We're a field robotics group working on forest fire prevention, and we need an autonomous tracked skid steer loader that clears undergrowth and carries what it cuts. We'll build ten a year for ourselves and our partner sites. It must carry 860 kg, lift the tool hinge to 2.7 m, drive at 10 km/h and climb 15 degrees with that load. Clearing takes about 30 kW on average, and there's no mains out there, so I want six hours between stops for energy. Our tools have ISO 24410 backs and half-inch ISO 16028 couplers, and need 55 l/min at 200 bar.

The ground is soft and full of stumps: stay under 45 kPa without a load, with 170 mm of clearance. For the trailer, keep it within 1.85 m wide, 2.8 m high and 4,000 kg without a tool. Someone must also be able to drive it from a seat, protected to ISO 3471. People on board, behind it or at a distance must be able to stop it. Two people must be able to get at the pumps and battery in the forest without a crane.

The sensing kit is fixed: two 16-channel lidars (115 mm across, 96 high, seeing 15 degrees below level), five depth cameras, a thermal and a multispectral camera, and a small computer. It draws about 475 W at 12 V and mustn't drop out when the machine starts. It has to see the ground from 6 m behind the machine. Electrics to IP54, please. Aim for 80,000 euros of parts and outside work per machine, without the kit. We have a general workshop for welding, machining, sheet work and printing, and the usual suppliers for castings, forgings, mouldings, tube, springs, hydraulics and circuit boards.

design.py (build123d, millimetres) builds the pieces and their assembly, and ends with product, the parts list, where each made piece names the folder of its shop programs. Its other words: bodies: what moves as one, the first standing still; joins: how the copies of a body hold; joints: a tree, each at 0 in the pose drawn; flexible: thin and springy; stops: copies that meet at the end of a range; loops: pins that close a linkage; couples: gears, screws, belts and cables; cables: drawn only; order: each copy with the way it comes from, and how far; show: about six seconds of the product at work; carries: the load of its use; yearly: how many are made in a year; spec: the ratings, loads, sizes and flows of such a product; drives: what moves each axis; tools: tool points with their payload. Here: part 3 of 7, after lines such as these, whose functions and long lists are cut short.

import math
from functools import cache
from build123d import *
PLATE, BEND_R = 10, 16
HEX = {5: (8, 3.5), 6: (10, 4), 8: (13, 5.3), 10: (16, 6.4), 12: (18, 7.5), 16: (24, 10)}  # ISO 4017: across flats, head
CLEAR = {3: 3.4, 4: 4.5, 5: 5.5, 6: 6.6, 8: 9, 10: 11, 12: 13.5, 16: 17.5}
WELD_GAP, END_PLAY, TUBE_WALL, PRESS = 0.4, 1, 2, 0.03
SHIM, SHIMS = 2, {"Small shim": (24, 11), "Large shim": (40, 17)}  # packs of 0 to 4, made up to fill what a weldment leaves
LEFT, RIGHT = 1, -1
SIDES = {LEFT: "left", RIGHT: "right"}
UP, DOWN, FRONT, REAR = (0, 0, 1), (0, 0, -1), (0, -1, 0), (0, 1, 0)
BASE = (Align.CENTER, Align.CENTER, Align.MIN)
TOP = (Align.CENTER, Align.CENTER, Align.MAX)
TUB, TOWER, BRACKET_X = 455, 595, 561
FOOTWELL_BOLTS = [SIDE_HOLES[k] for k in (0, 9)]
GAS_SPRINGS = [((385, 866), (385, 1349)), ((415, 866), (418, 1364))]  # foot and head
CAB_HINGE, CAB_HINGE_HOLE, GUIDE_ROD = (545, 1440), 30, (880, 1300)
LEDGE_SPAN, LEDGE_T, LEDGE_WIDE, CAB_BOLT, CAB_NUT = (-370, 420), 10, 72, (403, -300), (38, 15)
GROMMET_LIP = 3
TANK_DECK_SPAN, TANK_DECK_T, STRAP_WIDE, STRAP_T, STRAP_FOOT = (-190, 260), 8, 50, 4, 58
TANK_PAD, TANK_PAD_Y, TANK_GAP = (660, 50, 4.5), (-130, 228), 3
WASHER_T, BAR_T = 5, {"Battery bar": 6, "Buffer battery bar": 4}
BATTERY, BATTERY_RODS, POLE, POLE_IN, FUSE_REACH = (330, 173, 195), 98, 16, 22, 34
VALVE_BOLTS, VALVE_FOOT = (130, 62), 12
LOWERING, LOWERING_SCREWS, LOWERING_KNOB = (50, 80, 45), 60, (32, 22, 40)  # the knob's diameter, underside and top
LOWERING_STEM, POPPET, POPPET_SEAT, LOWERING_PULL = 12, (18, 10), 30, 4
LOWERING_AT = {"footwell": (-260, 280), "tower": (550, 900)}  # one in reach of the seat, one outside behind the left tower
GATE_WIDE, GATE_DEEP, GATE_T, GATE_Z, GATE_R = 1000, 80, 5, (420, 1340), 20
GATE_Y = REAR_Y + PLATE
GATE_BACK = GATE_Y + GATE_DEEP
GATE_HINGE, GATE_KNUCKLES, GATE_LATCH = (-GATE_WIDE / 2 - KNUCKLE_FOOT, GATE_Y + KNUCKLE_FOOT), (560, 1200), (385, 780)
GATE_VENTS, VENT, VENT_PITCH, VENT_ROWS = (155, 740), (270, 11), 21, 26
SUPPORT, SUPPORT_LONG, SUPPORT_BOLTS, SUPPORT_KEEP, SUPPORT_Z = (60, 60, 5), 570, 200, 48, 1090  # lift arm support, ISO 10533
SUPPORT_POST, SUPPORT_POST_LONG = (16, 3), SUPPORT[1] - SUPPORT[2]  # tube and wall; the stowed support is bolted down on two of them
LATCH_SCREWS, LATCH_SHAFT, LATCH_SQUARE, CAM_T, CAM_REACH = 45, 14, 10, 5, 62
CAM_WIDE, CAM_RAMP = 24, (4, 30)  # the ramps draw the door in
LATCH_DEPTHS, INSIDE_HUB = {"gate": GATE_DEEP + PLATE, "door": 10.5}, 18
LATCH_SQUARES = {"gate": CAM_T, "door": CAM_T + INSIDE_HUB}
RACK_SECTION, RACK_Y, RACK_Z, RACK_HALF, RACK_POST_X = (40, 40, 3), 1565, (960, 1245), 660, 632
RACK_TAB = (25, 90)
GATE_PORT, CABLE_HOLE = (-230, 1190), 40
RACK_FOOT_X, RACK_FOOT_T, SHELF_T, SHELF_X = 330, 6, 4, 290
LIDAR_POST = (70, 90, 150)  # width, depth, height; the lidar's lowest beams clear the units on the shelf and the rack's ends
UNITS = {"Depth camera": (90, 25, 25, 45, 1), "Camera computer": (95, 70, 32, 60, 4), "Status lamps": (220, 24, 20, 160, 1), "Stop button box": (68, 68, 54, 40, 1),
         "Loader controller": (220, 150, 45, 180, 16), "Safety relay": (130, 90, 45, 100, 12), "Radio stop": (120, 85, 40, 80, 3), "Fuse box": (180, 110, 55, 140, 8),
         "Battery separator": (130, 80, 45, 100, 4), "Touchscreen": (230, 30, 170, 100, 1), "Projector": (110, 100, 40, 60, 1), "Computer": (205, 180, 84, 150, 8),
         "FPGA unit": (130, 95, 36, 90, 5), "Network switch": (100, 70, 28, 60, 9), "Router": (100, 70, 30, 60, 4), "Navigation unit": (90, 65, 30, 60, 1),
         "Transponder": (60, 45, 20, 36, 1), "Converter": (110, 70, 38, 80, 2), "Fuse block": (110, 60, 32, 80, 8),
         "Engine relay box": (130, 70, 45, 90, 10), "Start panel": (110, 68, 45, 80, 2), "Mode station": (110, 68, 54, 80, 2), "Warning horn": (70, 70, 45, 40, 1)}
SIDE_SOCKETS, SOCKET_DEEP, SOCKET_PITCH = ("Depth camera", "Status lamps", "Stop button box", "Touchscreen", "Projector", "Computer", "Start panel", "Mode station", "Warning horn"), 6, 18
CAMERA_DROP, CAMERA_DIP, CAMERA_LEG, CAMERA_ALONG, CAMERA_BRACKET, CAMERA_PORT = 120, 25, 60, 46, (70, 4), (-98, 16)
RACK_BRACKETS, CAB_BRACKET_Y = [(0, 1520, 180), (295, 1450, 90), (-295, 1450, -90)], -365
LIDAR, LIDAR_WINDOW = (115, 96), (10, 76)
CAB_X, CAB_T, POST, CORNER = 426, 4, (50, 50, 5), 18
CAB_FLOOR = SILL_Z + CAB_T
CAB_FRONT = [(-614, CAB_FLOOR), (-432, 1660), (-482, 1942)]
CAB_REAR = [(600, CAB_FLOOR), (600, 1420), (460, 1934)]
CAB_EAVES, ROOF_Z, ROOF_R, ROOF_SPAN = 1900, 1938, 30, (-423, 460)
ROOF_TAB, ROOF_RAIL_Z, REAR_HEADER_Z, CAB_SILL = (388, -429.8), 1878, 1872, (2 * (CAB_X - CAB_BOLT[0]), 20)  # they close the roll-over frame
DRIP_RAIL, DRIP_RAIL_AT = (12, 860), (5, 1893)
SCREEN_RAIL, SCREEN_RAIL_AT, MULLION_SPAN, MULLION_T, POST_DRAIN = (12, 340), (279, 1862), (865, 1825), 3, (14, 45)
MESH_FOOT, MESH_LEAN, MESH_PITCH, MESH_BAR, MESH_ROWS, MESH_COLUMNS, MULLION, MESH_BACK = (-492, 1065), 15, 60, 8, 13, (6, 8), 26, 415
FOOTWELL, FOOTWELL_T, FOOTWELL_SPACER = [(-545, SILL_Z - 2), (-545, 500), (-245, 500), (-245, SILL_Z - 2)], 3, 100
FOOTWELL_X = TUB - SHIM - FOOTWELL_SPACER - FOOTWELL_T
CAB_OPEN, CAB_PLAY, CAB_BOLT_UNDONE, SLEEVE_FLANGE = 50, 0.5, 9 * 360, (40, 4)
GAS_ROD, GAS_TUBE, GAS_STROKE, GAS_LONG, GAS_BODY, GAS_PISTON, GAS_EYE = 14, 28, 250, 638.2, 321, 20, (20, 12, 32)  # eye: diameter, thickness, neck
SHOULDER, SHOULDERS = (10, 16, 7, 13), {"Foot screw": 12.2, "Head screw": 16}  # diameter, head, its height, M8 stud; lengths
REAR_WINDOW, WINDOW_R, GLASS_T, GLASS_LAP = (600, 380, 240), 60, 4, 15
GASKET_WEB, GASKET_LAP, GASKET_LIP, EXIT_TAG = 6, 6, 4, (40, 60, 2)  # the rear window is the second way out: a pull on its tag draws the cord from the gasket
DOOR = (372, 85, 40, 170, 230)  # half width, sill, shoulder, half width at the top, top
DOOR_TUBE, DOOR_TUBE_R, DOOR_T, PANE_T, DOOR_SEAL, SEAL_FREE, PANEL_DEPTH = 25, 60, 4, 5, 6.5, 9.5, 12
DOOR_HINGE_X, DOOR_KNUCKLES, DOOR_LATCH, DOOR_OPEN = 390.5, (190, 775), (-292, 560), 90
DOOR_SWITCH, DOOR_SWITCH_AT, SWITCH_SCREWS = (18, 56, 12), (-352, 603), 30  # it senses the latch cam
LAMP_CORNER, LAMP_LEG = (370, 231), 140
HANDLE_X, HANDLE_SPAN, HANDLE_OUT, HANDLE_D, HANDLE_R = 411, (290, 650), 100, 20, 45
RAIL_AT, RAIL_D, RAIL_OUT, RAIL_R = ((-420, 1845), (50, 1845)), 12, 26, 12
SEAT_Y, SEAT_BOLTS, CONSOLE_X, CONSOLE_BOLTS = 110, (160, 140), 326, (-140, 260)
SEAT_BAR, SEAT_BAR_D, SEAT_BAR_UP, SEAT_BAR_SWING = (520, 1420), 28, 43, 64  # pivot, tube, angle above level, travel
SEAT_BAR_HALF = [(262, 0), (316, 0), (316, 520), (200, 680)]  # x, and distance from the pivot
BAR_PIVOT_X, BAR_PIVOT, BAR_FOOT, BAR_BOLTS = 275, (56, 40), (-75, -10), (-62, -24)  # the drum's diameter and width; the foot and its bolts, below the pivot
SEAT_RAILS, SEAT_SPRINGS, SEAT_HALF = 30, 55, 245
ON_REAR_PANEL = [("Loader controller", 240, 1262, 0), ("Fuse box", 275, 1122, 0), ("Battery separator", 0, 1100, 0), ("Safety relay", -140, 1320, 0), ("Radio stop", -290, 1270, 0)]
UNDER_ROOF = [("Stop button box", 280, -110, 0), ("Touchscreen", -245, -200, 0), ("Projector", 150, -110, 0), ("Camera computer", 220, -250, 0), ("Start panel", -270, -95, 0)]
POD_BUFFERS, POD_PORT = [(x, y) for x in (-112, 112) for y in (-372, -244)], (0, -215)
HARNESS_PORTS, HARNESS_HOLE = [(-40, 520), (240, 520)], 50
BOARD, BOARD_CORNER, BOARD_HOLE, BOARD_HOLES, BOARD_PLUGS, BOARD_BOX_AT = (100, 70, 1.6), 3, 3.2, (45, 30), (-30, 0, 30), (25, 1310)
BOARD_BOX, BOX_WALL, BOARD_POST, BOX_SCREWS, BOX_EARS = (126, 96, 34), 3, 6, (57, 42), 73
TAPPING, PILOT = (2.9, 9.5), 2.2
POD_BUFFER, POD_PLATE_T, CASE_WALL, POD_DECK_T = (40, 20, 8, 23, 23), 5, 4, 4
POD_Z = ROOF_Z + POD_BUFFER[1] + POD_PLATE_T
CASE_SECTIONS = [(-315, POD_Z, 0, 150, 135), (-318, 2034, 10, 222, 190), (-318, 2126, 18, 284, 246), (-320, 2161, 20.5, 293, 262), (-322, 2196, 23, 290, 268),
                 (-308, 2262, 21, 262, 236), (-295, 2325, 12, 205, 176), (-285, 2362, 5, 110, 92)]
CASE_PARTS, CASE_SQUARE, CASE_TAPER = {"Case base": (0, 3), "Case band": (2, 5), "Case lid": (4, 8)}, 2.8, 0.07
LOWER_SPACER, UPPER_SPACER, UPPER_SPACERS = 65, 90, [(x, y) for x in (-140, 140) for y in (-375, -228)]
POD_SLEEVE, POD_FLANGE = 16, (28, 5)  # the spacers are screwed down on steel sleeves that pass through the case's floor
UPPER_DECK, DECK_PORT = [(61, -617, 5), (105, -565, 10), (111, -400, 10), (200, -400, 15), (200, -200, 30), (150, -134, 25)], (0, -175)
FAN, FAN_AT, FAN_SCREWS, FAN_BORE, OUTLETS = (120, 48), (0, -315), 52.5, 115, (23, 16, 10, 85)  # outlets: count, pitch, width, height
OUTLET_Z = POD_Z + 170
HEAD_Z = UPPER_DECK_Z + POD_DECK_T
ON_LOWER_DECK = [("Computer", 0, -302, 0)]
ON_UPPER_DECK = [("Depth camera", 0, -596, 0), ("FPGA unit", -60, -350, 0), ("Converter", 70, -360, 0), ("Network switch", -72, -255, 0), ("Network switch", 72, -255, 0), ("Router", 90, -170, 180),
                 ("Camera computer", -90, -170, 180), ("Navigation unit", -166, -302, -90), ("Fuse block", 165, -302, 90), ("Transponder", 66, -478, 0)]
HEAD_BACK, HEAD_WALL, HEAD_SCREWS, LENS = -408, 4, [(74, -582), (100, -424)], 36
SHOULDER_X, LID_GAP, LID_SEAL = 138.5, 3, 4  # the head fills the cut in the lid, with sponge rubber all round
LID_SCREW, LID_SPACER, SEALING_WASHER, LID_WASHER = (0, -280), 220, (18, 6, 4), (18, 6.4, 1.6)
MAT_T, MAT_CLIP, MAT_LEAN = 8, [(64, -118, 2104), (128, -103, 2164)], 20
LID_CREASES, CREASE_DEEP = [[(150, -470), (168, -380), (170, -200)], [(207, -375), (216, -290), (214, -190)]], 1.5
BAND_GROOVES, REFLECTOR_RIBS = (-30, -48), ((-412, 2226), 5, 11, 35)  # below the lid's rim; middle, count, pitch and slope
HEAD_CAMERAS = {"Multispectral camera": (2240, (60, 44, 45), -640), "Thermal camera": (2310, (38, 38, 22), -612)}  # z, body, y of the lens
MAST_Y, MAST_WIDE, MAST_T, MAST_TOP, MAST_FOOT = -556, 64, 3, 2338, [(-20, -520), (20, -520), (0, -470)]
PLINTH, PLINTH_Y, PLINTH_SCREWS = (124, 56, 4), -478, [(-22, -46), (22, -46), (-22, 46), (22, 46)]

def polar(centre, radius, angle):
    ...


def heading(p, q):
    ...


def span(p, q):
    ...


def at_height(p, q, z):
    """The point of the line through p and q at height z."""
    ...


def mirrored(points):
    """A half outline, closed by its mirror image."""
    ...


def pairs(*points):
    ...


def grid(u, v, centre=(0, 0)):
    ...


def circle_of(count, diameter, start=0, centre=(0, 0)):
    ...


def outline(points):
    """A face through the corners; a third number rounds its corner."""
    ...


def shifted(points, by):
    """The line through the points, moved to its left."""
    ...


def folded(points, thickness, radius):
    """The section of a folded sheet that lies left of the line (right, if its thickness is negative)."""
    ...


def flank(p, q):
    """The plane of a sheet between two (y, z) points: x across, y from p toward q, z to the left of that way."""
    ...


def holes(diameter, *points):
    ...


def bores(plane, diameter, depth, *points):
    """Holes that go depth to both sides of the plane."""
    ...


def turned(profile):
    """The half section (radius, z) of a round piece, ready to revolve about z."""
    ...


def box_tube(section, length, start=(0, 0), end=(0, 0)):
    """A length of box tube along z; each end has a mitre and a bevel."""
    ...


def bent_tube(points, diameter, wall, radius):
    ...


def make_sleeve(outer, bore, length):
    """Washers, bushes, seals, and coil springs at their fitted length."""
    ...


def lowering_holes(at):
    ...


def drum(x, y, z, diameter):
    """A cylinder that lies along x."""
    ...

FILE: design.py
@cache
def make_tank_pad():
    with BuildPart() as pad:
        Box(*TANK_PAD, align=TOP)
    return pad.part


@cache
def make_battery(size):
    long, wide, high = size
    with BuildPart() as battery:
        with BuildSketch():
            RectangleRounded(long, wide, 6)
        extrude(amount=high)
        with Locations(*pairs((long / 2 - POLE_IN, POLE_IN - wide / 2))):
            Cylinder(POLE / 2, high + POLE, align=BASE)
    return battery.part


@cache
def make_terminal_fuse():
    with BuildPart() as terminal:
        with BuildSketch(Plane.XY.offset(2)):
            SlotCenterPoint((0, FUSE_REACH / 2), (0, 0), 28)
            holes(POLE, (0, 0))
        extrude(amount=POLE - 3)
        with Locations((0, FUSE_REACH, POLE - 1)):
            Box(21, 21, 15, align=BASE)
    return terminal.part


@cache
def make_battery_tray(size, reach):
    with BuildPart() as tray:
        with BuildSketch():
            RectangleRounded(size[0] + 24, 2 * reach + 22, 10)
            RectangleRounded(size[0] + 0.6, size[1] + 0.6, 5, mode=Mode.SUBTRACT)
            holes(8, (0, reach), (0, -reach))
        extrude(amount=PLATE)
    return tray.part


@cache
def make_tank_stop():
    with BuildPart() as stop:
        extrude(Plane.XZ * outline(mirrored([(75, 0), (50, 125, 15)])), amount=TANK_DECK_T, dir=REAR)
    return stop.part


@cache
def make_hold_down(name, reach):
    with BuildPart() as bar:
        with BuildSketch():
            SlotCenterToCenter(2 * reach, 30, rotation=90)
            holes(CLEAR[8], (0, reach), (0, -reach))
        extrude(amount=BAR_T[name])
    return bar.part


def make_control_valve():
    with BuildPart() as valve:
        Box(2 * VALVE_BOLTS[0] + 30, 2 * VALVE_BOLTS[1] + 26, VALVE_FOOT, align=BASE)
        Box(230, 110, 110, align=BASE)
        with GridLocations(70, 0, 3, 1):  # lift, tilt and auxiliary spools
            with Locations(Location((0, 0, 60), (90, 0, 0))):
                Cylinder(22, 170)
            with Locations((0, 28, 110), (0, -28, 110)):
                Cylinder(14, 22, align=BASE)
        bores(Plane.XY, CLEAR[8], VALVE_FOOT, *grid(*VALVE_BOLTS))
    return valve.part


@cache
def make_lowering_valve():
    with BuildPart() as valve:
        Box(*LOWERING, align=TOP)
        chamfer(valve.edges().filter_by(Axis.Z), 3)
        bores(Plane.XY, 6, 14, *circle_of(2, LOWERING_SCREWS, 90))
        Cylinder(LOWERING_STEM / 2, POPPET_SEAT, align=TOP, mode=Mode.SUBTRACT)
        with Locations((0, 0, -POPPET_SEAT)):
            Cylinder(POPPET[0] / 2, POPPET[1] + LOWERING_PULL, align=BASE, mode=Mode.SUBTRACT)
    return valve.part


@cache
def make_lowering_knob():
    diameter, under, top = LOWERING_KNOB
    r, R, back = LOWERING_STEM / 2 - 0.05, POPPET[0] / 2 - 0.05, POPPET[1] - POPPET_SEAT
    with BuildPart() as knob:  # with its stem and poppet, which lies on its seat
        revolve(turned([(0, -POPPET_SEAT), (R, -POPPET_SEAT), (R, back), (r, back), (r, under), (diameter / 2, under, 4), (diameter / 2, top, 8), (0, top)]), Axis.Z)
    return knob.part


# ---- Tailgate, rear rack and electronic units
def rack_bolts():
    return pairs(*[(RACK_FOOT_X, z) for z in (RACK_Z[0] - 45, RACK_Z[0] + 45, RACK_Z[1] - 45, RACK_Z[1] + 45)])


def make_tailgate():
    half, back = GATE_WIDE / 2, Plane.XZ.offset(-GATE_BACK)
    with BuildPart() as gate:
        extrude(Plane.XY.offset(GATE_Z[0]) * folded([(-half, GATE_Y + 2), (-half, GATE_BACK), (half, GATE_BACK), (half, GATE_Y)], -GATE_T, GATE_R), amount=GATE_Z[1] - GATE_Z[0], dir=UP)
        with BuildSketch(back):
            with Locations(*pairs(GATE_VENTS)):
                with GridLocations(0, VENT_PITCH, 1, VENT_ROWS):
                    SlotOverall(*VENT)
        extrude(amount=GATE_T, mode=Mode.SUBTRACT)
        bores(back, CLEAR[10], GATE_T, *rack_bolts())
        bores(back, CLEAR[8], GATE_T, *pairs((SUPPORT_BOLTS, SUPPORT_Z)))
        bores(back, LATCH_SHAFT + 2, GATE_T, GATE_LATCH)
        bores(back, CLEAR[5], GATE_T, *circle_of(2, 2 * LATCH_SCREWS, 90, GATE_LATCH))
        bores(back, CABLE_HOLE, GATE_T, GATE_PORT)
    return gate.part


@cache
def make_gate_cap():
    half = GATE_WIDE / 2 - GATE_T
    with BuildPart() as cap:
        extrude(outline(mirrored([(half, GATE_Y + 3), (half, GATE_BACK - GATE_T, GATE_R + 1)])), amount=GATE_T, dir=UP)
    return cap.part


def make_arm_support():
    """It is stowed on the tailgate. Under raised arms it lies over a lift rod, from gland to eye, and its two bolts go across behind the rod."""
    wide, high, wall = SUPPORT
    along = [SUPPORT_LONG / 2 + way * SUPPORT_BOLTS for way in SIDES]
    with BuildPart() as channel:
        extrude(outline(mirrored([(wide / 2, 0), (wide / 2, high), (wide / 2 - wall, high), (wide / 2 - wall, wall)])), amount=SUPPORT_LONG, dir=UP)
        bores(Plane.XZ, CLEAR[8], wall, *[(0, z) for z in along])
        bores(Plane.YZ, CLEAR[8], wide, *[(SUPPORT_KEEP, z) for z in along])
    return channel.part


def make_support_post():
    tube, wall = SUPPORT_POST
    return make_sleeve(tube, tube - 2 * wall, SUPPORT_POST_LONG)


@cache
def make_latch_body():
    with BuildPart() as body:
        with BuildSketch():
            RectangleRounded(52, 2 * LATCH_SCREWS + 40, 14)
        extrude(amount=22, taper=8)
        Cylinder(LATCH_SHAFT / 2 + 0.05, 22, align=BASE, mode=Mode.SUBTRACT)
        bores(Plane.XY, 5, 14, (0, LATCH_SCREWS), (0, -LATCH_SCREWS))
    return body.part


@cache
def make_latch_handle(name):
    depth, square = LATCH_DEPTHS[name], LATCH_SQUARES[name]
    with BuildPart() as handle:
        extrude(Plane.YZ * outline([(-14, 22.05), (14, 22.05), (14, 46, 8), (-110, 52, 8), (-110, 34, 6), (-14, 32)]), amount=13, both=True)
        with Locations((0, 0, -depth)):
            Cylinder(LATCH_SHAFT / 2, depth + 24, align=BASE)
            Box(LATCH_SQUARE - 0.2, LATCH_SQUARE - 0.2, square - 0.3, align=TOP)
        bores(Plane.XY.offset(-depth - square), 6, 16, (0, 0))
    return handle.part


def make_inside_handle():
    with BuildPart() as handle:
        extrude(Plane.YZ * outline([(-12, 0), (22, 0, 6), (40, -28, 8), (120, -28, 6), (120, -42, 6), (28, -42, 8), (13, -INSIDE_HUB), (-12, -INSIDE_HUB)]), amount=11, both=True)
        Box(LATCH_SQUARE, LATCH_SQUARE, INSIDE_HUB, align=TOP, mode=Mode.SUBTRACT)
    return handle.part


def make_door_switch():
    with BuildPart() as switch:
        with BuildSketch():
            RectangleRounded(*DOOR_SWITCH[:2], 2)
            holes(CLEAR[4], *circle_of(2, SWITCH_SCREWS, 90))
        extrude(amount=DOOR_SWITCH[2])
    return switch.part


@cache
def make_latch_cam():
    with BuildPart() as cam:
        with BuildSketch():
            add(outline([(x, way * CAM_WIDE / 2, r) for x, way, r in ((-CAM_WIDE / 2, 1, 10), (-CAM_WIDE / 2, -1, 10), (CAM_REACH, -1, 3), (CAM_REACH, 1, 3))]))
            Rectangle(LATCH_SQUARE, LATCH_SQUARE, mode=Mode.SUBTRACT)
        extrude(amount=-CAM_T)
        foot = (-CAM_WIDE / 2, -CAM_RAMP[0])
        ramps = outline(mirrored([(-CAM_WIDE / 2, -CAM_T), foot, (foot[0] + CAM_RAMP[0] / math.tan(math.radians(CAM_RAMP[1])), 0)]))
        extrude(Plane.YZ * ramps, amount=CAM_REACH + CAM_WIDE, both=True, mode=Mode.INTERSECT)
    return cam.part


@cache
def make_rack_tube(length):
    return box_tube(RACK_SECTION, length)


RACK_LENGTHS = {"Rack rail": 2 * RACK_HALF, "Rack post": RACK_Z[1] - RACK_Z[0] - RACK_SECTION[0], "Rack stay": RACK_Y - RACK_SECTION[0] / 2 - GATE_BACK - RACK_FOOT_T}


@cache
def make_rack_foot():
    with BuildPart() as foot:
        with BuildSketch():
            RectangleRounded(60, 130, 10)
            holes(CLEAR[10], (0, 45), (0, -45))
            holes(12, (0, 0))
        extrude(amount=RACK_FOOT_T)
    return foot.part


def make_tube_plug():
    with BuildPart() as plug:
        with BuildSketch():
            RectangleRounded(*RACK_SECTION[:2], 2 * RACK_SECTION[2])
        extrude(amount=8)
        fillet(plug.edges().group_by(Axis.Z)[-1], 5)
        with BuildSketch():
            RectangleRounded(*[v - 2 * RACK_SECTION[2] for v in RACK_SECTION[:2]], RACK_SECTION[2])
        extrude(amount=-14)
    return plug.part

def socket_rows(name):
    long, wide, high, screws, count = UNITS[name]
    return 1 if count * SOCKET_PITCH < long - 8 else 2


def sockets(name):
    """The floors of a unit's sockets, with z pointing out."""
    long, wide, high, screws, count = UNITS[name]
    columns = math.ceil(count / socket_rows(name))
    row = Location((0, wide / 2 - SOCKET_DEEP, min(high / 2, 30)), (-90, 0, 0)) if name in SIDE_SOCKETS else Pos(0, wide / 2 - 14, high - SOCKET_DEEP)
    return [row * Pos(SOCKET_PITCH * (k % columns - (columns - 1) / 2), -SOCKET_PITCH * (k // columns)) for k in range(count)]


@cache
def make_unit(name):
    """A boxed electronic unit with two tapped holes in its base."""
    long, wide, high, screws, count = UNITS[name]
    taken = socket_rows(name) * SOCKET_PITCH + 6
    with BuildPart() as unit:
        with BuildSketch():
            RectangleRounded(long, wide, min(6, wide / 5))
        extrude(amount=high)
        chamfer(unit.edges().group_by(Axis.Z)[-1], 2)
        with Locations(*sockets(name)):
            Box(14, 11, SOCKET_DEEP, align=BASE, mode=Mode.SUBTRACT)
        if name == "Depth camera":
            with Locations(Location((0, -wide / 2, high / 2), (90, 0, 0))):
                with Locations((-30, 0), (-14, 0), (12, 0), (30, 0)):
                    Cylinder(5, 2, mode=Mode.SUBTRACT)
        elif name == "Status lamps":
            with Locations(Location((0, -wide / 2, high / 2), (90, 0, 0))):
                with GridLocations(20, 0, 10, 1):
                    Cylinder(5, 6)
        elif name in ("Start panel", "Mode station"):
            with Locations(*[(s * long / 4, 0, high) for s in SIDES]):
                Cylinder(14, 10, align=BASE)  # key switch and reset button
            with Locations((long / 4, 0, high)):
                Box(3, 22, 32, align=BASE)
        elif name == "Warning horn":
            revolve(turned([(0, high), (26, high), (24, high + 40, 12), (0, high + 40)]), Axis.Z)  # flashing lamp
        elif name not in SIDE_SOCKETS and wide > 60:
            with Locations((0, -taken / 2, high)):
                with GridLocations(10, 0, long // 10 - 3, 1):
                    Box(4, wide - taken - 20, 4, mode=Mode.SUBTRACT)
        bores(Plane.XY, unit_screw(name), 8, *pairs((screws / 2, 0)))
    return unit.part


def unit_screw(name):
    return 3 if name == "Depth camera" else 4


def unit_holes(plane, thickness, units):
    """The screw holes for (name, x, y, turn) units on a plate."""
    for name, x, y, turn in units:
        bores(plane, CLEAR[unit_screw(name)], thickness, *circle_of(2, UNITS[name][3], turn, (x, y)))


def make_stop_button():
    with BuildPart() as button:
        revolve(turned([(0, 0), (14, 0), (14, 14), (20, 14), (20, 26, 6), (0, 29)]), Axis.Z)
    return button.part


@cache
def make_lidar_base():
    with BuildPart() as base:
        Cylinder(LIDAR[0] / 2, LIDAR_WINDOW[0], align=BASE)
        Cylinder(LIDAR[0] / 2 - 12, LIDAR_WINDOW[1], align=BASE)
        with Locations((0, 0, LIDAR_WINDOW[1])):
            Cylinder(LIDAR[0] / 2, LIDAR[1] - LIDAR_WINDOW[1], align=BASE)
        fillet(base.edges().group_by(Axis.Z)[-1], 6)
        bores(Plane.XY, 6, 12, (0, 0))
    return base.part


@cache
def make_lidar_window():
    with BuildPart() as window:
        with BuildSketch(Plane.XY.offset(LIDAR_WINDOW[0])):
            Circle(LIDAR[0] / 2 - 0.5)
            Circle(LIDAR[0] / 2 - 4, mode=Mode.SUBTRACT)
        extrude(amount=LIDAR_WINDOW[1] - LIDAR_WINDOW[0])
    return window.part


SHELF_Z = RACK_Z[1] + RACK_SECTION[0] / 2
SHELF_LIDAR = (0, RACK_Y - 105)
SHELF_PORT = (-90, SHELF_LIDAR[1])
ON_SHELF = [("Stop button box", -215, RACK_Y - 75, 180), ("Status lamps", 170, RACK_Y - 34, 180), ("Mode station", -255, GATE_BACK + 62, 0), ("Warning horn", 255, GATE_BACK + 62, 90)]
UNDER_SHELF = [("Camera computer", x, GATE_BACK + 70, 0) for x in (-140, 0, 140)]
CAB_BRACKET = Pos(0, CAB_BRACKET_Y, ROOF_Z - CAB_T)
ON_BRACKET = Pos(0, 0, -CAMERA_DROP) * Rot(CAMERA_DIP, 0, 0) * Pos(0, -CAMERA_ALONG, 0)


@cache
def make_camera_bracket():
    (wide, thickness), knee = CAMERA_BRACKET, (0, -CAMERA_DROP)
    with BuildPart() as bracket:
        extrude(Plane.YZ * folded([(0, 0), knee, polar(knee, CAMERA_LEG, 180 + CAMERA_DIP)], thickness, thickness), amount=wide / 2, both=True)
        unit_holes(Plane(ON_BRACKET), thickness, [("Depth camera", 0, 0, 0)])
        bores(Plane.XZ, CAMERA_PORT[1], thickness, (0, CAMERA_PORT[0]))
    return bracket.part


def make_rack_tab():
    with BuildPart() as tab:
        with BuildSketch(Plane.XZ):
            Rectangle(*RACK_TAB, align=Align.MAX)
        extrude(amount=RACK_FOOT_T / 2, both=True)
    return tab.part


def make_lidar_post():
    wide, deep, high = LIDAR_POST
    with BuildPart() as post:
        extrude(Plane.XZ * folded(mirrored([(-wide / 2, 0), (-wide / 2, high)]), -SHELF_T, SHELF_T), amount=deep / 2, both=True)
        bores(Plane.XY.offset(high), CLEAR[6], SHELF_T, (0, 0))
    return post.part


def make_shelf():
    with BuildPart() as shelf:
        with BuildSketch():
            add(outline([(*p, 10) for p in mirrored([(SHELF_X + 48, GATE_BACK + 25), (SHELF_X + 48, RACK_Y + 8)])]))
            holes(CABLE_HOLE, SHELF_PORT)
        extrude(amount=SHELF_T)
        unit_holes(Plane.XY, SHELF_T, ON_SHELF + UNDER_SHELF)
    return shelf.part


# ---- Cab
LOWER_FRONT, UPPER_FRONT = flank(*CAB_FRONT[:2]), flank(*CAB_FRONT[1:])
LOWER_LONG, UPPER_LONG = span(*CAB_FRONT[:2]), span(*CAB_FRONT[1:])
FRONT_POSTS, REAR_POSTS = shifted(CAB_FRONT, -POST[0] / 2), shifted(CAB_REAR, POST[0] / 2)
FRONT_POSTS[0] = at_height(*FRONT_POSTS[:2], CAB_FLOOR)
FRONT_POSTS[2] = polar(FRONT_POSTS[2], -POST[0] / 2, heading(*CAB_FRONT[1:]))
REAR_POSTS[2] = at_height(*REAR_POSTS[1:], ROOF_RAIL_Z + POST[0] / 2)
ROOF_RAIL = [at_height(*shifted(line, by)[1:], ROOF_RAIL_Z) for line, by in ((CAB_FRONT, -POST[0]), (CAB_REAR, POST[0]))]
POST_X = CAB_X - POST[0] / 2


def post_cuts(name):
    """A post's length, and the mitre and bevel of each end."""
    line = FRONT_POSTS if "front" in name.lower() else REAR_POSTS
    kink = (heading(*line[1:]) - heading(*line[:2])) / 2
    if name == "Header":
        return 2 * (POST_X - CORNER), (22.5, 0), (-22.5, 0)
    if name == "Header corner":
        return CORNER * math.sqrt(2), (22.5, 0), (-22.5, 0)
    if name == "Rear header":
        return 2 * POST_X - POST[0], (0, 0), (0, 0)
    if name == "Roof rail":
        return span(*ROOF_RAIL), (90 - heading(*CAB_FRONT[1:]), 0), (90 - heading(*CAB_REAR[1:]), 0)
    if name == "Upper rear post":
        return span(*line[1:]), (kink, 0), (heading(*line[1:]) - 90, 0)
    if name.startswith("Lower"):
        return span(*line[:2]), (heading(*line[:2]) - 90, 0), (-kink, 0)
    return span(*line[1:]) - CORNER, (kink, 0), (0, 22.5 * (LEFT if name.startswith("Left") else RIGHT))


@cache
def make_post(name):
    tube = box_tube(POST, *post_cuts(name))
    with BuildPart() as post:
        add(tube)
        if name == "Lower front post":
            bores(Plane.YZ.offset(POST[0] / 2), POST_DRAIN[0], POST[2], (0, POST_DRAIN[1]))
    return post.part


@cache
def make_cab_sill():
    half, front = CAB_SILL[0] / 2, at_height(*shifted(CAB_FRONT, -POST[0])[:2], CAB_FLOOR + CAB_SILL[1])[0]
    with BuildPart() as bar:
        with BuildSketch():
            add(outline(mirrored([(half, front), (half, CAB_REAR[0][0] - POST[0])])))
            holes(CLEAR[16], (0, CAB_BOLT[1]))
        extrude(amount=CAB_SILL[1])
    return bar.part


@cache
def make_drip_rail(size=DRIP_RAIL):
    with BuildPart() as strip:
        with BuildSketch():
            Rectangle(*size)
        extrude(amount=CAB_T)
    return strip.part


@cache
def make_mullion_strip():
    front = (MESH_FOOT[0] + MESH_COLUMNS[0] * MESH_PITCH - MESH_BAR / 2, MESH_FOOT[1])
    low, high = (at_height(front, polar(front, 1, 90 - MESH_LEAN), z) for z in MULLION_SPAN)
    with BuildPart() as strip:
        extrude(Plane.YZ * outline([low, (low[0] + MULLION, low[1]), (high[0] + MULLION, high[1]), high]), amount=MULLION_T, dir=(1, 0, 0))
    return strip.part


def mesh_holes():
    """The corners of the slanted openings in a side screen."""
    lean, open_ = math.tan(math.radians(MESH_LEAN)), MESH_PITCH - MESH_BAR
    for row in range(MESH_ROWS):
        for column in range(sum(MESH_COLUMNS)):
            y, z = MESH_FOOT[0] + column * MESH_PITCH + MULLION * (column >= MESH_COLUMNS[0]) + lean * row * MESH_PITCH, MESH_FOOT[1] + row * MESH_PITCH
            corners = [(y, z), (y + open_, z), (y + open_ * (1 + lean), z + open_), (y + open_ * lean, z + open_)]
            pad = GAS_SPRINGS[0][1]
            if corners[2][0] < min(at_height(*REAR_POSTS[1:], z + open_)[0] - 20, pad[0] - 25 if abs(z + open_ / 2 - pad[1]) < MESH_PITCH else MESH_BACK if z < pad[1] else CAB_HINGE[0] - 35):
                yield corners


@cache
def make_cab_side():
    with BuildPart() as plate:
        with BuildSketch(Plane.YZ):
            add(outline([*FRONT_POSTS[:2], at_height(*FRONT_POSTS[1:], CAB_EAVES), at_height(*CAB_REAR[1:], CAB_EAVES), *CAB_REAR[1::-1]]))
            add([outline(corners) for corners in mesh_holes()], mode=Mode.SUBTRACT)
            holes(CLEAR[8], *[head for foot, head in GAS_SPRINGS])
        extrude(amount=CAB_T)
    return plate.part


@cache
def make_side_glass():
    front, rear, low, high = shifted(CAB_FRONT, -POST[0] - 2), shifted(CAB_REAR, POST[0] + 2), MESH_FOOT[1] - GLASS_LAP, ROOF_RAIL_Z - POST[0] / 2 - 4
    with BuildPart() as glass:
        extrude(Plane.YZ * outline([at_height(*front[:2], low), front[1], at_height(*front[1:], high), at_height(*rear[1:], high), rear[1], (rear[1][0], low)]), amount=GLASS_T, dir=(1, 0, 0))
    return glass.part


def make_roof():
    x, top = CAB_X + CAB_T, Plane.XY.offset(ROOF_Z)
    with BuildPart() as roof:
        extrude(Plane.XZ.offset(-ROOF_SPAN[0]) * folded([(-x, CAB_EAVES), (-x, ROOF_Z), (x, ROOF_Z), (x, CAB_EAVES)], -CAB_T, ROOF_R), amount=ROOF_SPAN[1] - ROOF_SPAN[0], dir=REAR)
        extrude(top * outline(mirrored([ROOF_TAB, (ROOF_TAB[0], ROOF_SPAN[0])])), amount=CAB_T, dir=DOWN)
        bores(top, CLEAR[8], CAB_T, *POD_BUFFERS)
        bores(top, CABLE_HOLE, CAB_T, POD_PORT)
        unit_holes(top, CAB_T, UNDER_ROOF)
    return roof.part


UPPER_REAR = flank(*CAB_REAR[1:])
BAR_HOLES = pairs(*[(BAR_PIVOT_X, SEAT_BAR[1] + z) for z in BAR_BOLTS])


def make_cab_back():
    back = Plane.XZ.offset(-CAB_REAR[0][0])
    with BuildPart() as panel:
        extrude(Plane.YZ * folded(CAB_REAR, -CAB_T, 5), amount=CAB_X + CAB_T, both=True)
        with BuildSketch(UPPER_REAR):
            with Locations((0, REAR_WINDOW[2])):
                RectangleRounded(*REAR_WINDOW[:2], WINDOW_R)
            for s in SIDES:
                add(outline([(s * (CAB_X + 10), span(*CAB_REAR[1:]) - 36), (s * (CAB_X + 10), span(*CAB_REAR[1:]) + 5), (s * (CAB_X - 31), span(*CAB_REAR[1:]) + 5)]))
        extrude(amount=CAB_T, both=True, mode=Mode.SUBTRACT)
        unit_holes(back, CAB_T, ON_REAR_PANEL)
        bores(back, CLEAR[8], CAB_T, *BAR_HOLES)
        bores(back, 4, CAB_T, *circle_of(2, 2 * BOX_EARS, 0, BOARD_BOX_AT))
    return panel.part


def window_shape(inset):
    return RectangleRounded(REAR_WINDOW[0] - 2 * inset, REAR_WINDOW[1] - 2 * inset, WINDOW_R - inset, mode=Mode.PRIVATE)


def make_rear_glass():
    with BuildPart() as glass:
        with BuildSketch():
            add(window_shape(GASKET_WEB))
        extrude(amount=GLASS_T / 2, both=True)
    return glass.part


def make_window_gasket():
    with BuildPart() as gasket:
        for start, high, lap in ((-GLASS_T / 2, GLASS_T, 0), (GLASS_T / 2, GASKET_LIP, GASKET_LAP), (-GLASS_T / 2, -GASKET_LIP, GASKET_LAP)):
            with BuildSketch(Plane.XY.offset(start)):
                add(window_shape(-lap))
                add(window_shape(GASKET_WEB + lap), mode=Mode.SUBTRACT)
            extrude(amount=high)
        with BuildSketch(Plane((0, REAR_WINDOW[1] / 2, GLASS_T / 2 + GASKET_LIP))):
            RectangleRounded(*EXIT_TAG[:2], 12, align=(Align.CENTER, Align.MAX))
            holes(26, (0, EXIT_TAG[0] / 2 - EXIT_TAG[1]))
        extrude(amount=EXIT_TAG[2])
    return gasket.part


def make_cab_floor():
    with BuildPart() as floor:
        with BuildSketch():
            add(outline([(*p, 6) for p in mirrored([(CAB_X + CAB_T + 1, CAB_FRONT[0][0] - 8), (CAB_X + CAB_T + 1, CAB_REAR[0][0] + CAB_T + 6)])]))
            add(outline([(*p, 20) for p in mirrored([(FOOTWELL_X - 8, FOOTWELL[0][0] + 8), (FOOTWELL_X - 8, FOOTWELL[-1][0] - 10)])]), mode=Mode.SUBTRACT)
            holes(CLEAR[16], *pairs(CAB_BOLT))
            holes(CLEAR[8], *grid(*SEAT_BOLTS, (0, SEAT_Y)), *pairs(*[(CONSOLE_X, y) for y in CONSOLE_BOLTS]))
            holes(HARNESS_HOLE, *HARNESS_PORTS)
        extrude(amount=CAB_T)
    return floor.part


def make_footwell():
    with BuildPart() as well:
        extrude(Plane.YZ * folded(FOOTWELL[:3], FOOTWELL_T, 4), amount=FOOTWELL_X, both=True)
    return well.part


def make_footwell_back():
    with BuildPart() as plate:
        with BuildSketch():
            Rectangle(2 * FOOTWELL_X, FOOTWELL[3][1] - FOOTWELL[2][1] - FOOTWELL_T, align=(Align.CENTER, Align.MIN))
            lowering_holes(LOWERING_AT["footwell"])
        extrude(amount=FOOTWELL_T)
    return plate.part


@cache
def make_footwell_side():
    with BuildPart() as plate:
        with BuildSketch(Plane.YZ):
            add(outline([FOOTWELL[0], (*FOOTWELL[1], 7), *FOOTWELL[2:]]))
            holes(CLEAR[10], *FOOTWELL_BOLTS)
        extrude(amount=FOOTWELL_T)
    return plate.part


def cab_boss_profile():
    length = TUB - CAB_X - CAB_T - CAB_PLAY - SHIM
    return [(8, 0), (21, 0), (22, 1), (22, length - 1), (21, length), (8, length)]


@cache
def make_cab_boss():
    with BuildPart() as boss:
        revolve(turned(cab_boss_profile()), Axis.Z)
    return boss.part


def hinge_sleeve_profile():
    r, R, bore, length = CAB_HINGE_HOLE / 2 - 0.2, SLEEVE_FLANGE[0] / 2, 8.25, PLATE + 2 * CAB_PLAY
    top = length + SLEEVE_FLANGE[1]
    return [(bore, 0), (r - 0.5, 0), (r, 0.5), (r, length), (R, length), (R, top - 1), (R - 1, top), (bore, top)]


@cache
def make_hinge_sleeve():
    with BuildPart() as sleeve:
        revolve(turned(hinge_sleeve_profile()), Axis.Z)
    return sleeve.part


def front_sheet(depth, thickness, radius=8):
    """A sheet across the cab's front, its face so far behind the posts' faces."""
    return extrude(Plane.YZ * folded(shifted(CAB_FRONT, -depth), -thickness, radius), amount=CAB_X - POST[0], both=True, mode=Mode.PRIVATE)


def door_shape(inset):
    """All that lies within the door's outline, less inset, square to each of its two flanks."""
    half, sill, shoulder, top_half, top = DOOR
    lower = outline(mirrored([(half - inset, sill + inset, 70 - inset), (half - inset, LOWER_LONG + 14)]))
    upper = outline(mirrored([(half - inset, -14), (half - inset, shoulder - 0.2 * inset, 30), (top_half - 0.4 * inset, top - inset, 70 - inset)]))
    return extrude(LOWER_FRONT * lower, amount=30, both=True, mode=Mode.PRIVATE) + extrude(UPPER_FRONT * upper, amount=30, both=True, mode=Mode.PRIVATE)


LAMP_SCREWS = [(-22, -80), (-80, -22)]


def make_cab_front():
    with BuildPart() as panel:
        add(front_sheet(PANEL_DEPTH, CAB_T, 8 + DOOR_T + DOOR_SEAL))
        split(bisect_by=Plane(UPPER_FRONT.from_local_coords((0, UPPER_LONG - POST[0])), z_dir=UPPER_FRONT.y_dir), keep=Keep.BOTTOM)
        split(bisect_by=Plane(LOWER_FRONT.from_local_coords((0, 3.7)), z_dir=LOWER_FRONT.y_dir), keep=Keep.TOP)
        for s in SIDES:
            corner = (s * (CAB_X - POST[0]), UPPER_LONG - POST[0])
            extrude(UPPER_FRONT * outline([(corner[0], corner[1] - 5), corner, (corner[0] - s * 5, corner[1])]), amount=30, both=True, mode=Mode.SUBTRACT)
        add(door_shape(37), mode=Mode.SUBTRACT)
        bores(UPPER_FRONT, CLEAR[4], 30, *pairs(*[(LAMP_CORNER[0] + u, LAMP_CORNER[1] + v) for u, v in LAMP_SCREWS]))
        bores(LOWER_FRONT, 4, 30, *circle_of(2, SWITCH_SCREWS, 90, DOOR_SWITCH_AT))
        bores(UPPER_FRONT, 12, 30, *pairs((LAMP_CORNER[0] - 35, LAMP_CORNER[1] - 35)))
    return panel.part


def door_ring(depth, thickness, outside, inside=None, radius=8):
    with BuildPart() as ring:
        add(front_sheet(depth, thickness, radius))
        add(door_shape(outside), mode=Mode.INTERSECT)
        if inside:
            add(door_shape(inside), mode=Mode.SUBTRACT)
    return ring.part


DOOR_DEPTH = PANEL_DEPTH - DOOR_SEAL - DOOR_T


def make_door_seal():
    return door_ring(PANEL_DEPTH - SEAL_FREE, SEAL_FREE, 4, 22, 8 + DOOR_T + DOOR_SEAL - SEAL_FREE)


def make_door_frame():
    return door_ring(DOOR_DEPTH, DOOR_T, 0, 45)


def make_door_pane():
    with BuildPart() as pane:
        add(door_ring(DOOR_DEPTH + DOOR_T, PANE_T, 24, radius=8 + DOOR_T))
        bores(LOWER_FRONT, LATCH_SHAFT + 2, 20, DOOR_LATCH)
        bores(LOWER_FRONT, CLEAR[5], 20, *circle_of(2, 2 * LATCH_SCREWS, 90, DOOR_LATCH))
    return pane.part


def door_tube_path():
    half, sill, shoulder, top_half, top = DOOR
    out, inset = DOOR_TUBE / 2 - DOOR_DEPTH, 7
    kink = shifted(CAB_FRONT, out)[1]
    half_way = [tuple(LOWER_FRONT.from_local_coords((x, sill + inset, out))) for x in (0.25, half - inset)] + [(half - inset, *kink), tuple(UPPER_FRONT.from_local_coords((top_half + 14, top - inset, out)))]
    return mirrored(half_way)


def make_door_tube():
    return bent_tube(door_tube_path(), DOOR_TUBE, TUBE_WALL, DOOR_TUBE_R)


def handle_path():
    return [(0, HANDLE_SPAN[0], 0), (0, HANDLE_SPAN[0], HANDLE_OUT), (0, HANDLE_SPAN[1], HANDLE_OUT), (0, HANDLE_SPAN[1], 0)]


@cache
def make_grab_handle():
    return bent_tube(handle_path(), HANDLE_D, TUBE_WALL, HANDLE_R)


def rail_path():
    half = span(*RAIL_AT) / 2
    return [(-half, 0, 0), (-half, 0, RAIL_OUT), (half, 0, RAIL_OUT), (half, 0, 0)]


@cache
def make_window_rail():
    return bent_tube(rail_path(), RAIL_D, 0, RAIL_R)


@cache
def make_work_lamp():
    with BuildPart() as lamp:
        extrude(outline([(0, 0, 8), (-LAMP_LEG - 8, 0, 6), (0, -LAMP_LEG - 8, 6)]), amount=PANEL_DEPTH, dir=UP)
        chamfer(lamp.edges().group_by(Axis.Z)[-1], 2)
        bores(Plane.XY, 4, 8, *LAMP_SCREWS)
    return lamp.part


def gas_eye(way):
    with BuildSketch() as eye:
        Circle(GAS_EYE[0] / 2)
        with Locations((way * GAS_EYE[2] / 2, 0)):
            Rectangle(GAS_EYE[2], 0.6 * GAS_EYE[0])
        holes(SHOULDER[0] + 0.1, (0, 0))
    return eye.sketch


@cache
def make_gas_spring_tube():
    rod, R, end = GAS_ROD / 2 + 0.05, GAS_TUBE / 2, GAS_EYE[2]
    guide = end + 10 + GAS_STROKE + GAS_PISTON
    with BuildPart() as tube:
        extrude(gas_eye(1), amount=GAS_EYE[1] / 2, both=True)
        revolve(outline([(end, 0), (end, R, 5), (end + GAS_BODY, R, 3), (end + GAS_BODY, rod), (guide, rod), (guide, R - 2), (end + 10, R - 2), (end + 10, 0)]), Axis.X)
    return tube.part


@cache
def make_gas_spring_rod():
    end, piston = GAS_EYE[2], GAS_LONG - GAS_EYE[2] - 10 - GAS_STROKE
    with BuildPart() as rod:
        extrude(gas_eye(-1), amount=GAS_EYE[1] / 2, both=True)
        revolve(outline([(-end, 0), (-end, GAS_ROD / 2), (GAS_PISTON - piston, GAS_ROD / 2), (GAS_PISTON - piston, GAS_TUBE / 2 - 2.05), (-piston, GAS_TUBE / 2 - 2.05), (-piston, 0)]), Axis.X)
    return rod.part


@cache
def make_gas_spring_pad():
    heads = [head for foot, head in GAS_SPRINGS]
    with BuildPart() as pad:
        with BuildSketch(Plane.YZ):
            SlotCenterPoint([sum(v) / 2 for v in zip(*heads)], heads[0], 30)
            holes(8, *heads)
        extrude(amount=PLATE)
    return pad.part


@cache
def make_shoulder_screw(length):
    d, head, high, stud = SHOULDER
    with BuildPart() as screw:  # ISO 7379
        revolve(turned([(0, -stud), (4, -stud), (4, 0), (d / 2, 0), (d / 2, length), (head / 2, length), (head / 2, length + high), (0, length + high)]), Axis.Z)
        with BuildSketch(Plane.XY.offset(length + high)):
            RegularPolygon(2.5, 6, major_radius=False)
        extrude(amount=-4, mode=Mode.SUBTRACT)
    return screw.part


def make_seat_base():
    with BuildPart() as base:
        with BuildSketch():
            RectangleRounded(2 * SEAT_BOLTS[0] + 50, 2 * SEAT_BOLTS[1] + 60, 25)
        extrude(amount=SEAT_RAILS)
        Box(2 * SEAT_BOLTS[0], 2 * SEAT_BOLTS[1], SEAT_SPRINGS, align=BASE)
        bores(Plane.XY, 8, 18, *grid(*SEAT_BOLTS))
    return base.part


def make_seat():
    profile = [(-270, SEAT_RAILS, 20), (250, SEAT_RAILS, 30), (320, 560, 40), (230, 575, 40), (160, 98, 50), (-270, 125, 50)]
    with BuildPart() as seat:
        extrude(Plane.YZ * outline(profile), amount=SEAT_HALF, both=True)
        fillet([edge for face in seat.faces().filter_by(Axis.X) for edge in face.edges()], 18)
        for x in (-150, -50, 50, 150):  # seams of the upholstery
            extrude(Plane.YZ.offset(x) * folded([(-220, 121), (160, 96), (222, 520)], 20, 30).moved(Pos(3, -3)), amount=3, both=True, mode=Mode.SUBTRACT)
        Box(2 * SEAT_BOLTS[0], 2 * SEAT_BOLTS[1], SEAT_SPRINGS, align=BASE, mode=Mode.SUBTRACT)
        with Locations(*[(s * (SEAT_HALF + 12), 195, 100) for s in SIDES]):
            Box(26, 55, 75)  # reel and buckle of the lap belt
    return seat.part


def make_seat_bar():
    return bent_tube(mirrored([(x, -reach, 0) for x, reach in SEAT_BAR_HALF]), SEAT_BAR_D, 0, 16)


BAR_BACK = CAB_REAR[0][0] - SEAT_BAR[0]


@cache
def make_seat_bar_pivot():
    diameter, wide = BAR_PIVOT
    with BuildPart() as pivot:  # the drum holds friction discs, their spring, the stops and the switch
        extrude(Plane.YZ * outline([(-10, -24), (BAR_BACK - 20, BAR_FOOT[0]), (BAR_BACK, BAR_FOOT[0]), (BAR_BACK, BAR_FOOT[1]), (8, 25)]), amount=wide / 2 - 4, both=True)
        drum((-wide / 2, wide / 2), 0, 0, diameter)
        bores(Plane.YZ, SEAT_BAR_D + 0.1, wide, (0, 0))
        bores(Plane.XZ.offset(-BAR_BACK), 8, 16, *[(0, z) for z in BAR_BOLTS])
    return pivot.part


@cache
def make_console():
    with BuildPart() as console:  # the joystick is drawn fixed in its middle
        extrude(Plane.YZ * outline([(-190, 0), (330, 0), (330, 230, 20), (-40, 215, 20), (-90, 150, 10), (-190, 150, 20)]), amount=48, both=True)
        with Locations((0, -135, 150)):
            Cone(38, 12, 55, align=BASE)  # boot
            with Locations(Location((0, 0, 45), (10, 0, 0))):
                Cylinder(17, 105, align=BASE)
                with Locations((0, 0, 112)):
                    Sphere(27)
        bores(Plane.XY, 8, 18, *[(0, y) for y in CONSOLE_BOLTS])
    return console.part


def tapping_holes(z, *points):
    bores(Plane.XY.offset(z), PILOT, TAPPING[1] + 1, *points)


def make_board():
    with BuildPart() as board:
        with BuildSketch():
            RectangleRounded(*BOARD[:2], BOARD_CORNER)
            holes(BOARD_HOLE, *grid(*BOARD_HOLES))
        extrude(amount=BOARD[2])
    return board.part


def make_board_box():
    long, wide, high = BOARD_BOX
    with BuildPart() as box:
        with BuildSketch():
            RectangleRounded(long, wide, 6)
        extrude(amount=high)
        with BuildSketch(Plane.XY.offset(BOX_WALL)):
            RectangleRounded(long - 2 * BOX_WALL, wide - 2 * BOX_WALL, 3)
        extrude(amount=high, mode=Mode.SUBTRACT)
        with BuildSketch():
            SlotCenterToCenter(2 * BOX_EARS, 18)
            holes(CLEAR[4], *pairs((BOX_EARS, 0)))
        extrude(amount=BOX_WALL)
        with Locations(*grid(*BOARD_HOLES), (0, -20)):
            Cylinder(4, BOX_WALL + BOARD_POST + 3, align=BASE)
        with Locations(*grid(*BOX_SCREWS)):
            Cylinder(4.5, high, align=BASE)
        tapping_holes(BOX_WALL + BOARD_POST + 3, *grid(*BOARD_HOLES))
        tapping_holes(high, *grid(*BOX_SCREWS))
        with Locations(*[(x, -wide / 2, high) for x in BOARD_PLUGS]):
            Box(10, 10, 10, align=TOP, mode=Mode.SUBTRACT)
    return box.part


def make_board_lid():
    with BuildPart() as lid:
        with BuildSketch():
            RectangleRounded(*BOARD_BOX[:2], 6)
            holes(CLEAR[3], *grid(*BOX_SCREWS))
        extrude(amount=2.5)
    return lid.part


@cache
def make_tapping_screw():
    with BuildPart() as screw:
        Cylinder(2.8, 2.4, align=BASE)
        fillet(screw.edges().group_by(Axis.Z)[-1], 1.2)
        Cylinder(TAPPING[0] / 2, TAPPING[1], align=TOP)
        with Locations((0, 0, 2.4)):
            with PolarLocations(0, 2, angular_range=180):
                Box(3, 0.7, 1.4, align=TOP, mode=Mode.SUBTRACT)
    return screw.part


# ---- Roof pod
def case_section(row, inset=0):
    y, z, lean, half_wide, half_deep = row
    rim = [[math.copysign(abs(v) ** (2 / CASE_SQUARE), v) for v in polar((0, 0), 1, 15 * k + 90)] for k in range(24)]
    edge = Edge.make_spline([(u * (half_wide - inset) * (1 + CASE_TAPER * v), v * (half_deep - inset)) for u, v in rim], periodic=True)
    return Pos(0, y, z) * Rot(lean, 0, 0) * Face(Wire([edge]))


def case_loft(rows, inset=0):
    return loft([case_section(row, inset) for row in rows], mode=Mode.PRIVATE)


def case_room(name, inset=0):
    rows = CASE_SECTIONS[slice(*CASE_PARTS[name])]
    return case_loft([(y, z + CASE_WALL * ((z == POD_Z) - (z == CASE_SECTIONS[-1][1])), *rest) for y, z, *rest in rows], CASE_WALL + 2 + inset)


@cache
def case_shell(name):
    return case_loft(CASE_SECTIONS[slice(*CASE_PARTS[name])]) - case_room(name)


def case_skin(name, deep, cutter):
    """What the cutter meets, down to a depth under the case's outside."""
    return cutter - case_loft(CASE_SECTIONS[slice(*CASE_PARTS[name])], deep)


RIM_ROW = CASE_SECTIONS[CASE_PARTS["Case lid"][0]]
LID_RIM = Pos(0, *RIM_ROW[:2]) * Rot(RIM_ROW[2], 0, 0)


def lid_cut(margin, above_rim=None):
    """The part of the lid whose place the head takes, with a margin at its sides and back."""
    block = Solid.make_box(2 * (SHOULDER_X + margin), 300, 400, Plane((-SHOULDER_X - margin, HEAD_BACK + margin - 300, 2000)))
    return block if above_rim is None else block.split(Plane(LID_RIM).offset(above_rim))


@cache
def make_case_part(name):
    with BuildPart() as shell:
        add(case_shell(name))
        if name == "Case base":
            bores(Plane.XY.offset(POD_Z), POD_SLEEVE + 1, CASE_WALL, *POD_BUFFERS)
            bores(Plane.XY.offset(POD_Z), CABLE_HOLE, CASE_WALL, POD_PORT)
            bores(Plane.XY.offset(POD_Z), FAN_BORE, CASE_WALL, FAN_AT)
            bores(Plane.XY.offset(POD_Z), CLEAR[4], CASE_WALL, *grid(FAN_SCREWS, FAN_SCREWS, FAN_AT))
            with Locations((0, POD_PORT[1] + 25, OUTLET_Z)):  # the air leaves at the upper deck, through a filter mat behind slots in the overhang
                with GridLocations(OUTLETS[1], 0, OUTLETS[0], 1):
                    Box(OUTLETS[2], 120, OUTLETS[3], align=(Align.CENTER, Align.MIN, Align.CENTER), mode=Mode.SUBTRACT)
        elif name == "Case band":
            for s in SIDES:
                for z in BAND_GROOVES:
                    add(case_skin(name, CREASE_DEEP, LID_RIM * Pos(s * 270, 40, z) * Box(140, 280, 3, mode=Mode.PRIVATE)), mode=Mode.SUBTRACT)
        else:
            add(lid_cut(LID_GAP), mode=Mode.SUBTRACT)
            for s in SIDES:
                for line in LID_CREASES:
                    crease = extrude(Plane.XY.offset(2250) * folded([(s * x, y) for x, y in line], s * 3, 200), amount=120, dir=UP, mode=Mode.PRIVATE)
                    add(case_skin(name, CREASE_DEEP, crease), mode=Mode.SUBTRACT)
            bores(Plane.XY.offset(CASE_SECTIONS[-1][1]), CLEAR[6], 2 * CASE_WALL, LID_SCREW)
    return shell.part


def make_lid_seal():
    squeeze = (LID_SEAL - LID_GAP) / 2
    with BuildPart() as seal:
        add(case_shell("Case lid"))
        add(lid_cut(LID_GAP + squeeze) - lid_cut(-squeeze, LID_SEAL), mode=Mode.INTERSECT)
    return seal.part


MAT_CLIPS = [Location((s * x, y, z), (-90 - MAT_LEAN, 0, 0)) for x, y, z in MAT_CLIP for s in SIDES]


@cache
def make_mat_clip():
    with BuildPart() as clip:
        revolve(turned([(0, -14), (9, -14), (9, -12.5), (4.9, -12.5), (4.9, 0.4), (5.5, 0.4), (3.5, 5), (2.5, 5), (3.5, 0), (3.5, -12.5), (0, -12.5)]), Axis.Z)
        with Locations((0, 0, -12)):
            Box(3, 12, 18, align=BASE, mode=Mode.SUBTRACT)
    return clip.part


def make_outlet_mat():
    count, pitch, wide, high = OUTLETS
    with BuildPart() as mat:
        with Locations((0, POD_PORT[1] + 25, OUTLET_Z)):
            Box(count * pitch + 20, 140, high + 20, align=(Align.CENTER, Align.MIN, Align.CENTER))
        for place in MAT_CLIPS:
            bores(Plane(place), wide, 20, (0, 0))
    return (case_room("Case base") & mat.part) - case_room("Case base", MAT_T)


def make_pod_boot():
    r, lip = CABLE_HOLE / 2, GROMMET_LIP
    roof, plate, floor = -CAB_T, POD_BUFFER[1], POD_Z + CASE_WALL - ROOF_Z
    with BuildPart() as boot:
        revolve(turned([(r - lip, roof - lip, 1), (r + lip, roof - lip, 2), (r + lip, roof), (r, roof), (r, 0), (r + lip, 0), (r + lip, lip), (r, plate / 2), (r + lip, plate - lip), (r + lip, plate),
                        (r, plate), (r, floor), (r + lip, floor), (r + lip, floor + lip, 2), (r - lip, floor + lip, 1)]), Axis.Z)
    return boot.part


def case_trim(name, proud, cutter):
    """A piece of trim that lies on a part of the case, where the cutter meets it."""
    rows = CASE_SECTIONS[slice(*CASE_PARTS[name])]
    return (case_loft(rows, -proud) & cutter) - case_loft(rows, -0.25)


def reflector(s):
    shape = outline([(-548, 2118, 2), (-490, 2208, 60), (-415, 2268, 20), (-372, 2222, 8), (-425, 2168, 3), (-445, 2215, 15), (-490, 2172, 40)])
    middle, count, pitch, slope = REFLECTOR_RIBS
    with BuildSketch() as flutes:
        with Locations(Location(middle, slope)):
            with GridLocations(0, pitch, 1, count):
                Rectangle(40, 3)
    whole, *grooves = (extrude(Plane.YZ.offset(s * 150) * face, amount=200, dir=(s, 0, 0)) for face in (shape, *flutes.sketch.faces()))
    with BuildPart() as lens:
        add(case_trim("Case lid", 3, whole))
        add([case_skin("Case lid", -2, groove) for groove in grooves], mode=Mode.SUBTRACT)
    return lens.part


def make_left_reflector():
    return reflector(LEFT)


def make_right_reflector():
    return reflector(RIGHT)


def front_trim(name, proud, shape):
    return case_trim(name, proud, extrude(Plane.XZ.offset(440) * shape, amount=180, dir=FRONT, mode=Mode.PRIVATE))


def make_case_latch():
    recess = extrude(Plane.XZ.offset(440) * outline(mirrored([(56, 2057, 3), (60, 2072, 3)])), amount=180, dir=FRONT)
    with BuildPart() as catch:
        add(front_trim("Case band", 5, outline(mirrored([(74, 2053, 6), (80, 2076, 4)]))))
        add(case_skin("Case band", -3.5, recess), mode=Mode.SUBTRACT)
    return catch.part


def make_case_lock():
    return front_trim("Case base", 4, Pos(0, 1995) * Circle(9))


def make_case_button():
    return front_trim("Case base", 4, outline([(0, 2012, 4), (26, 2028, 2), (-26, 2028, 2)]))


def make_case_handle():
    return case_trim("Case band", 9, LID_RIM * Pos(0, -250, -6) * Box(360, 120, 10))


def make_rim_reflector(s):
    shape = outline([(-260, -2), (-260, -22), (-135, -26, 10), (-105, -2)])
    return case_trim("Case band", 3, LID_RIM * extrude(Plane.YZ.offset(s * 184) * shape, amount=150, dir=(s, 0, 0), mode=Mode.PRIVATE))


def make_case_catch():
    return front_trim("Case base", 3, Pos(0, 1975) * SlotOverall(40, 10))


def make_pod_plate():
    with BuildPart() as plate:
        with BuildSketch():
            with Locations((0, -330)):
                RectangleRounded(340, 300, 30)
            holes(CLEAR[8], *POD_BUFFERS)
            holes(CABLE_HOLE, POD_PORT)
            holes(FAN_BORE, FAN_AT)
            holes(CLEAR[4], *grid(FAN_SCREWS, FAN_SCREWS, FAN_AT))
        extrude(amount=POD_PLATE_T)
    return plate.part


def pod_sleeve_profile():
    r, R, bore, top = POD_SLEEVE / 2, POD_FLANGE[0] / 2, CLEAR[8] / 2, CASE_WALL + POD_FLANGE[1]
    return [(bore, 0), (r - 0.5, 0), (r, 0.5), (r, CASE_WALL), (R, CASE_WALL), (R, top), (bore, top)]

@cache
def make_pod_sleeve():
    with BuildPart() as sleeve:
        revolve(turned(pod_sleeve_profile()), Axis.Z)
    return sleeve.part


def make_filter_fan():
    with BuildPart() as fan:  # without its blades
        with BuildSketch():
            RectangleRounded(FAN[0], FAN[0], 6)
        extrude(amount=FAN[1])
        with BuildSketch(Plane.XY.offset(FAN[1])):
            Circle(FAN_BORE / 2)
            Circle(27, mode=Mode.SUBTRACT)
        extrude(amount=10 - FAN[1], mode=Mode.SUBTRACT)  # the mat lies under it
        bores(Plane.XY, 4, 9, *grid(FAN_SCREWS, FAN_SCREWS))
    return fan.part


@cache
def make_spacer(d, length):
    with BuildPart() as spacer:
        with BuildSketch():
            RegularPolygon(HEX[d][0] / 2, 6, major_radius=False)
        extrude(amount=length)
        for z in (0, length):
            bores(Plane.XY.offset(z), d, 16, (0, 0))
    return spacer.part


def make_lower_deck():
    with BuildPart() as deck:
        with BuildSketch():
            with Locations((0, -302)):
                RectangleRounded(310, 176, 20)
            holes(CLEAR[8], *POD_BUFFERS)
            holes(CLEAR[6], *UPPER_SPACERS)
            holes(FAN_BORE, FAN_AT)  # the fan blows through it into the computer's intake
        extrude(amount=POD_DECK_T)
        unit_holes(Plane.XY, POD_DECK_T, ON_LOWER_DECK)
    return deck.part


def make_upper_deck():
    with BuildPart() as deck:
        with BuildSketch():
            add(outline(mirrored(UPPER_DECK)))
            holes(CLEAR[6], *UPPER_SPACERS, LID_SCREW)
            holes(CLEAR[3], *pairs(*HEAD_SCREWS))
            holes(CLEAR[5], *MAST_FOOT)
            holes(CABLE_HOLE, DECK_PORT)
        extrude(amount=POD_DECK_T)
        unit_holes(Plane.XY, POD_DECK_T, ON_UPPER_DECK)
    return deck.part


MAST = [(-455, HEAD_Z), (MAST_Y, HEAD_Z), (MAST_Y, MAST_TOP), (PLINTH_Y + 56, MAST_TOP)]


@cache
def make_mast_cheek():
    with BuildPart() as cheek:
        extrude(Plane.YZ * outline([(*p, 5) for p in shifted(MAST, -MAST_T / 2)]), amount=MAST_T, dir=(1, 0, 0))
    return cheek.part


def make_mast():
    with BuildPart() as mast:
        extrude(Plane.YZ * folded(MAST, -MAST_T, MAST_T), amount=MAST_WIDE / 2, both=True)
        bores(Plane.XY.offset(HEAD_Z), CLEAR[5], MAST_T, *MAST_FOOT)
        bores(Plane.XY.offset(MAST_TOP), CLEAR[3], MAST_T, *[(x, y + PLINTH_Y) for x, y in PLINTH_SCREWS])
        bores(Plane.XY.offset(MAST_TOP), 20, MAST_T, (0, PLINTH_Y))
        bores(Plane.XZ.offset(-MAST_Y), 14, MAST_T, *[(0, z) for z, body, lens in HEAD_CAMERAS.values()])
        bores(Plane.XZ.offset(-MAST_Y), CLEAR[3], MAST_T, *pairs(*[(12, z) for z, body, lens in HEAD_CAMERAS.values()]))
    return mast.part


@cache
def make_camera(name):
    z, body, lens = HEAD_CAMERAS[name]
    with BuildPart() as camera:
        Box(*body, align=BASE)
        Cylinder(LENS / 2, MAST_Y - lens, align=BASE)
        with Locations((0, 0, MAST_Y - lens + 22)):
            Sphere(26, mode=Mode.SUBTRACT)
        bores(Plane.XY, 3, 7, *pairs((12, 0)))
    return camera.part


def head_tier(rows, inset=0, below=0, above=0):
    sections = []
    for k, (z, front, front_y, wide, wide_y, back) in enumerate(rows):
        half = [(front - 0.6 * inset, front_y + inset), (wide - 1.2 * inset, wide_y + 0.6 * inset), (back - 1.2 * inset, HEAD_BACK - inset)]
        sections.append(Plane.XY.offset(z - below * (k == 0) - above * (k == len(rows) - 1)) * outline(mirrored(half)))
    return loft(sections, ruled=True, mode=Mode.PRIVATE)


HEAD_ORIGIN = Pos(0, HEAD_BACK, HEAD_Z)
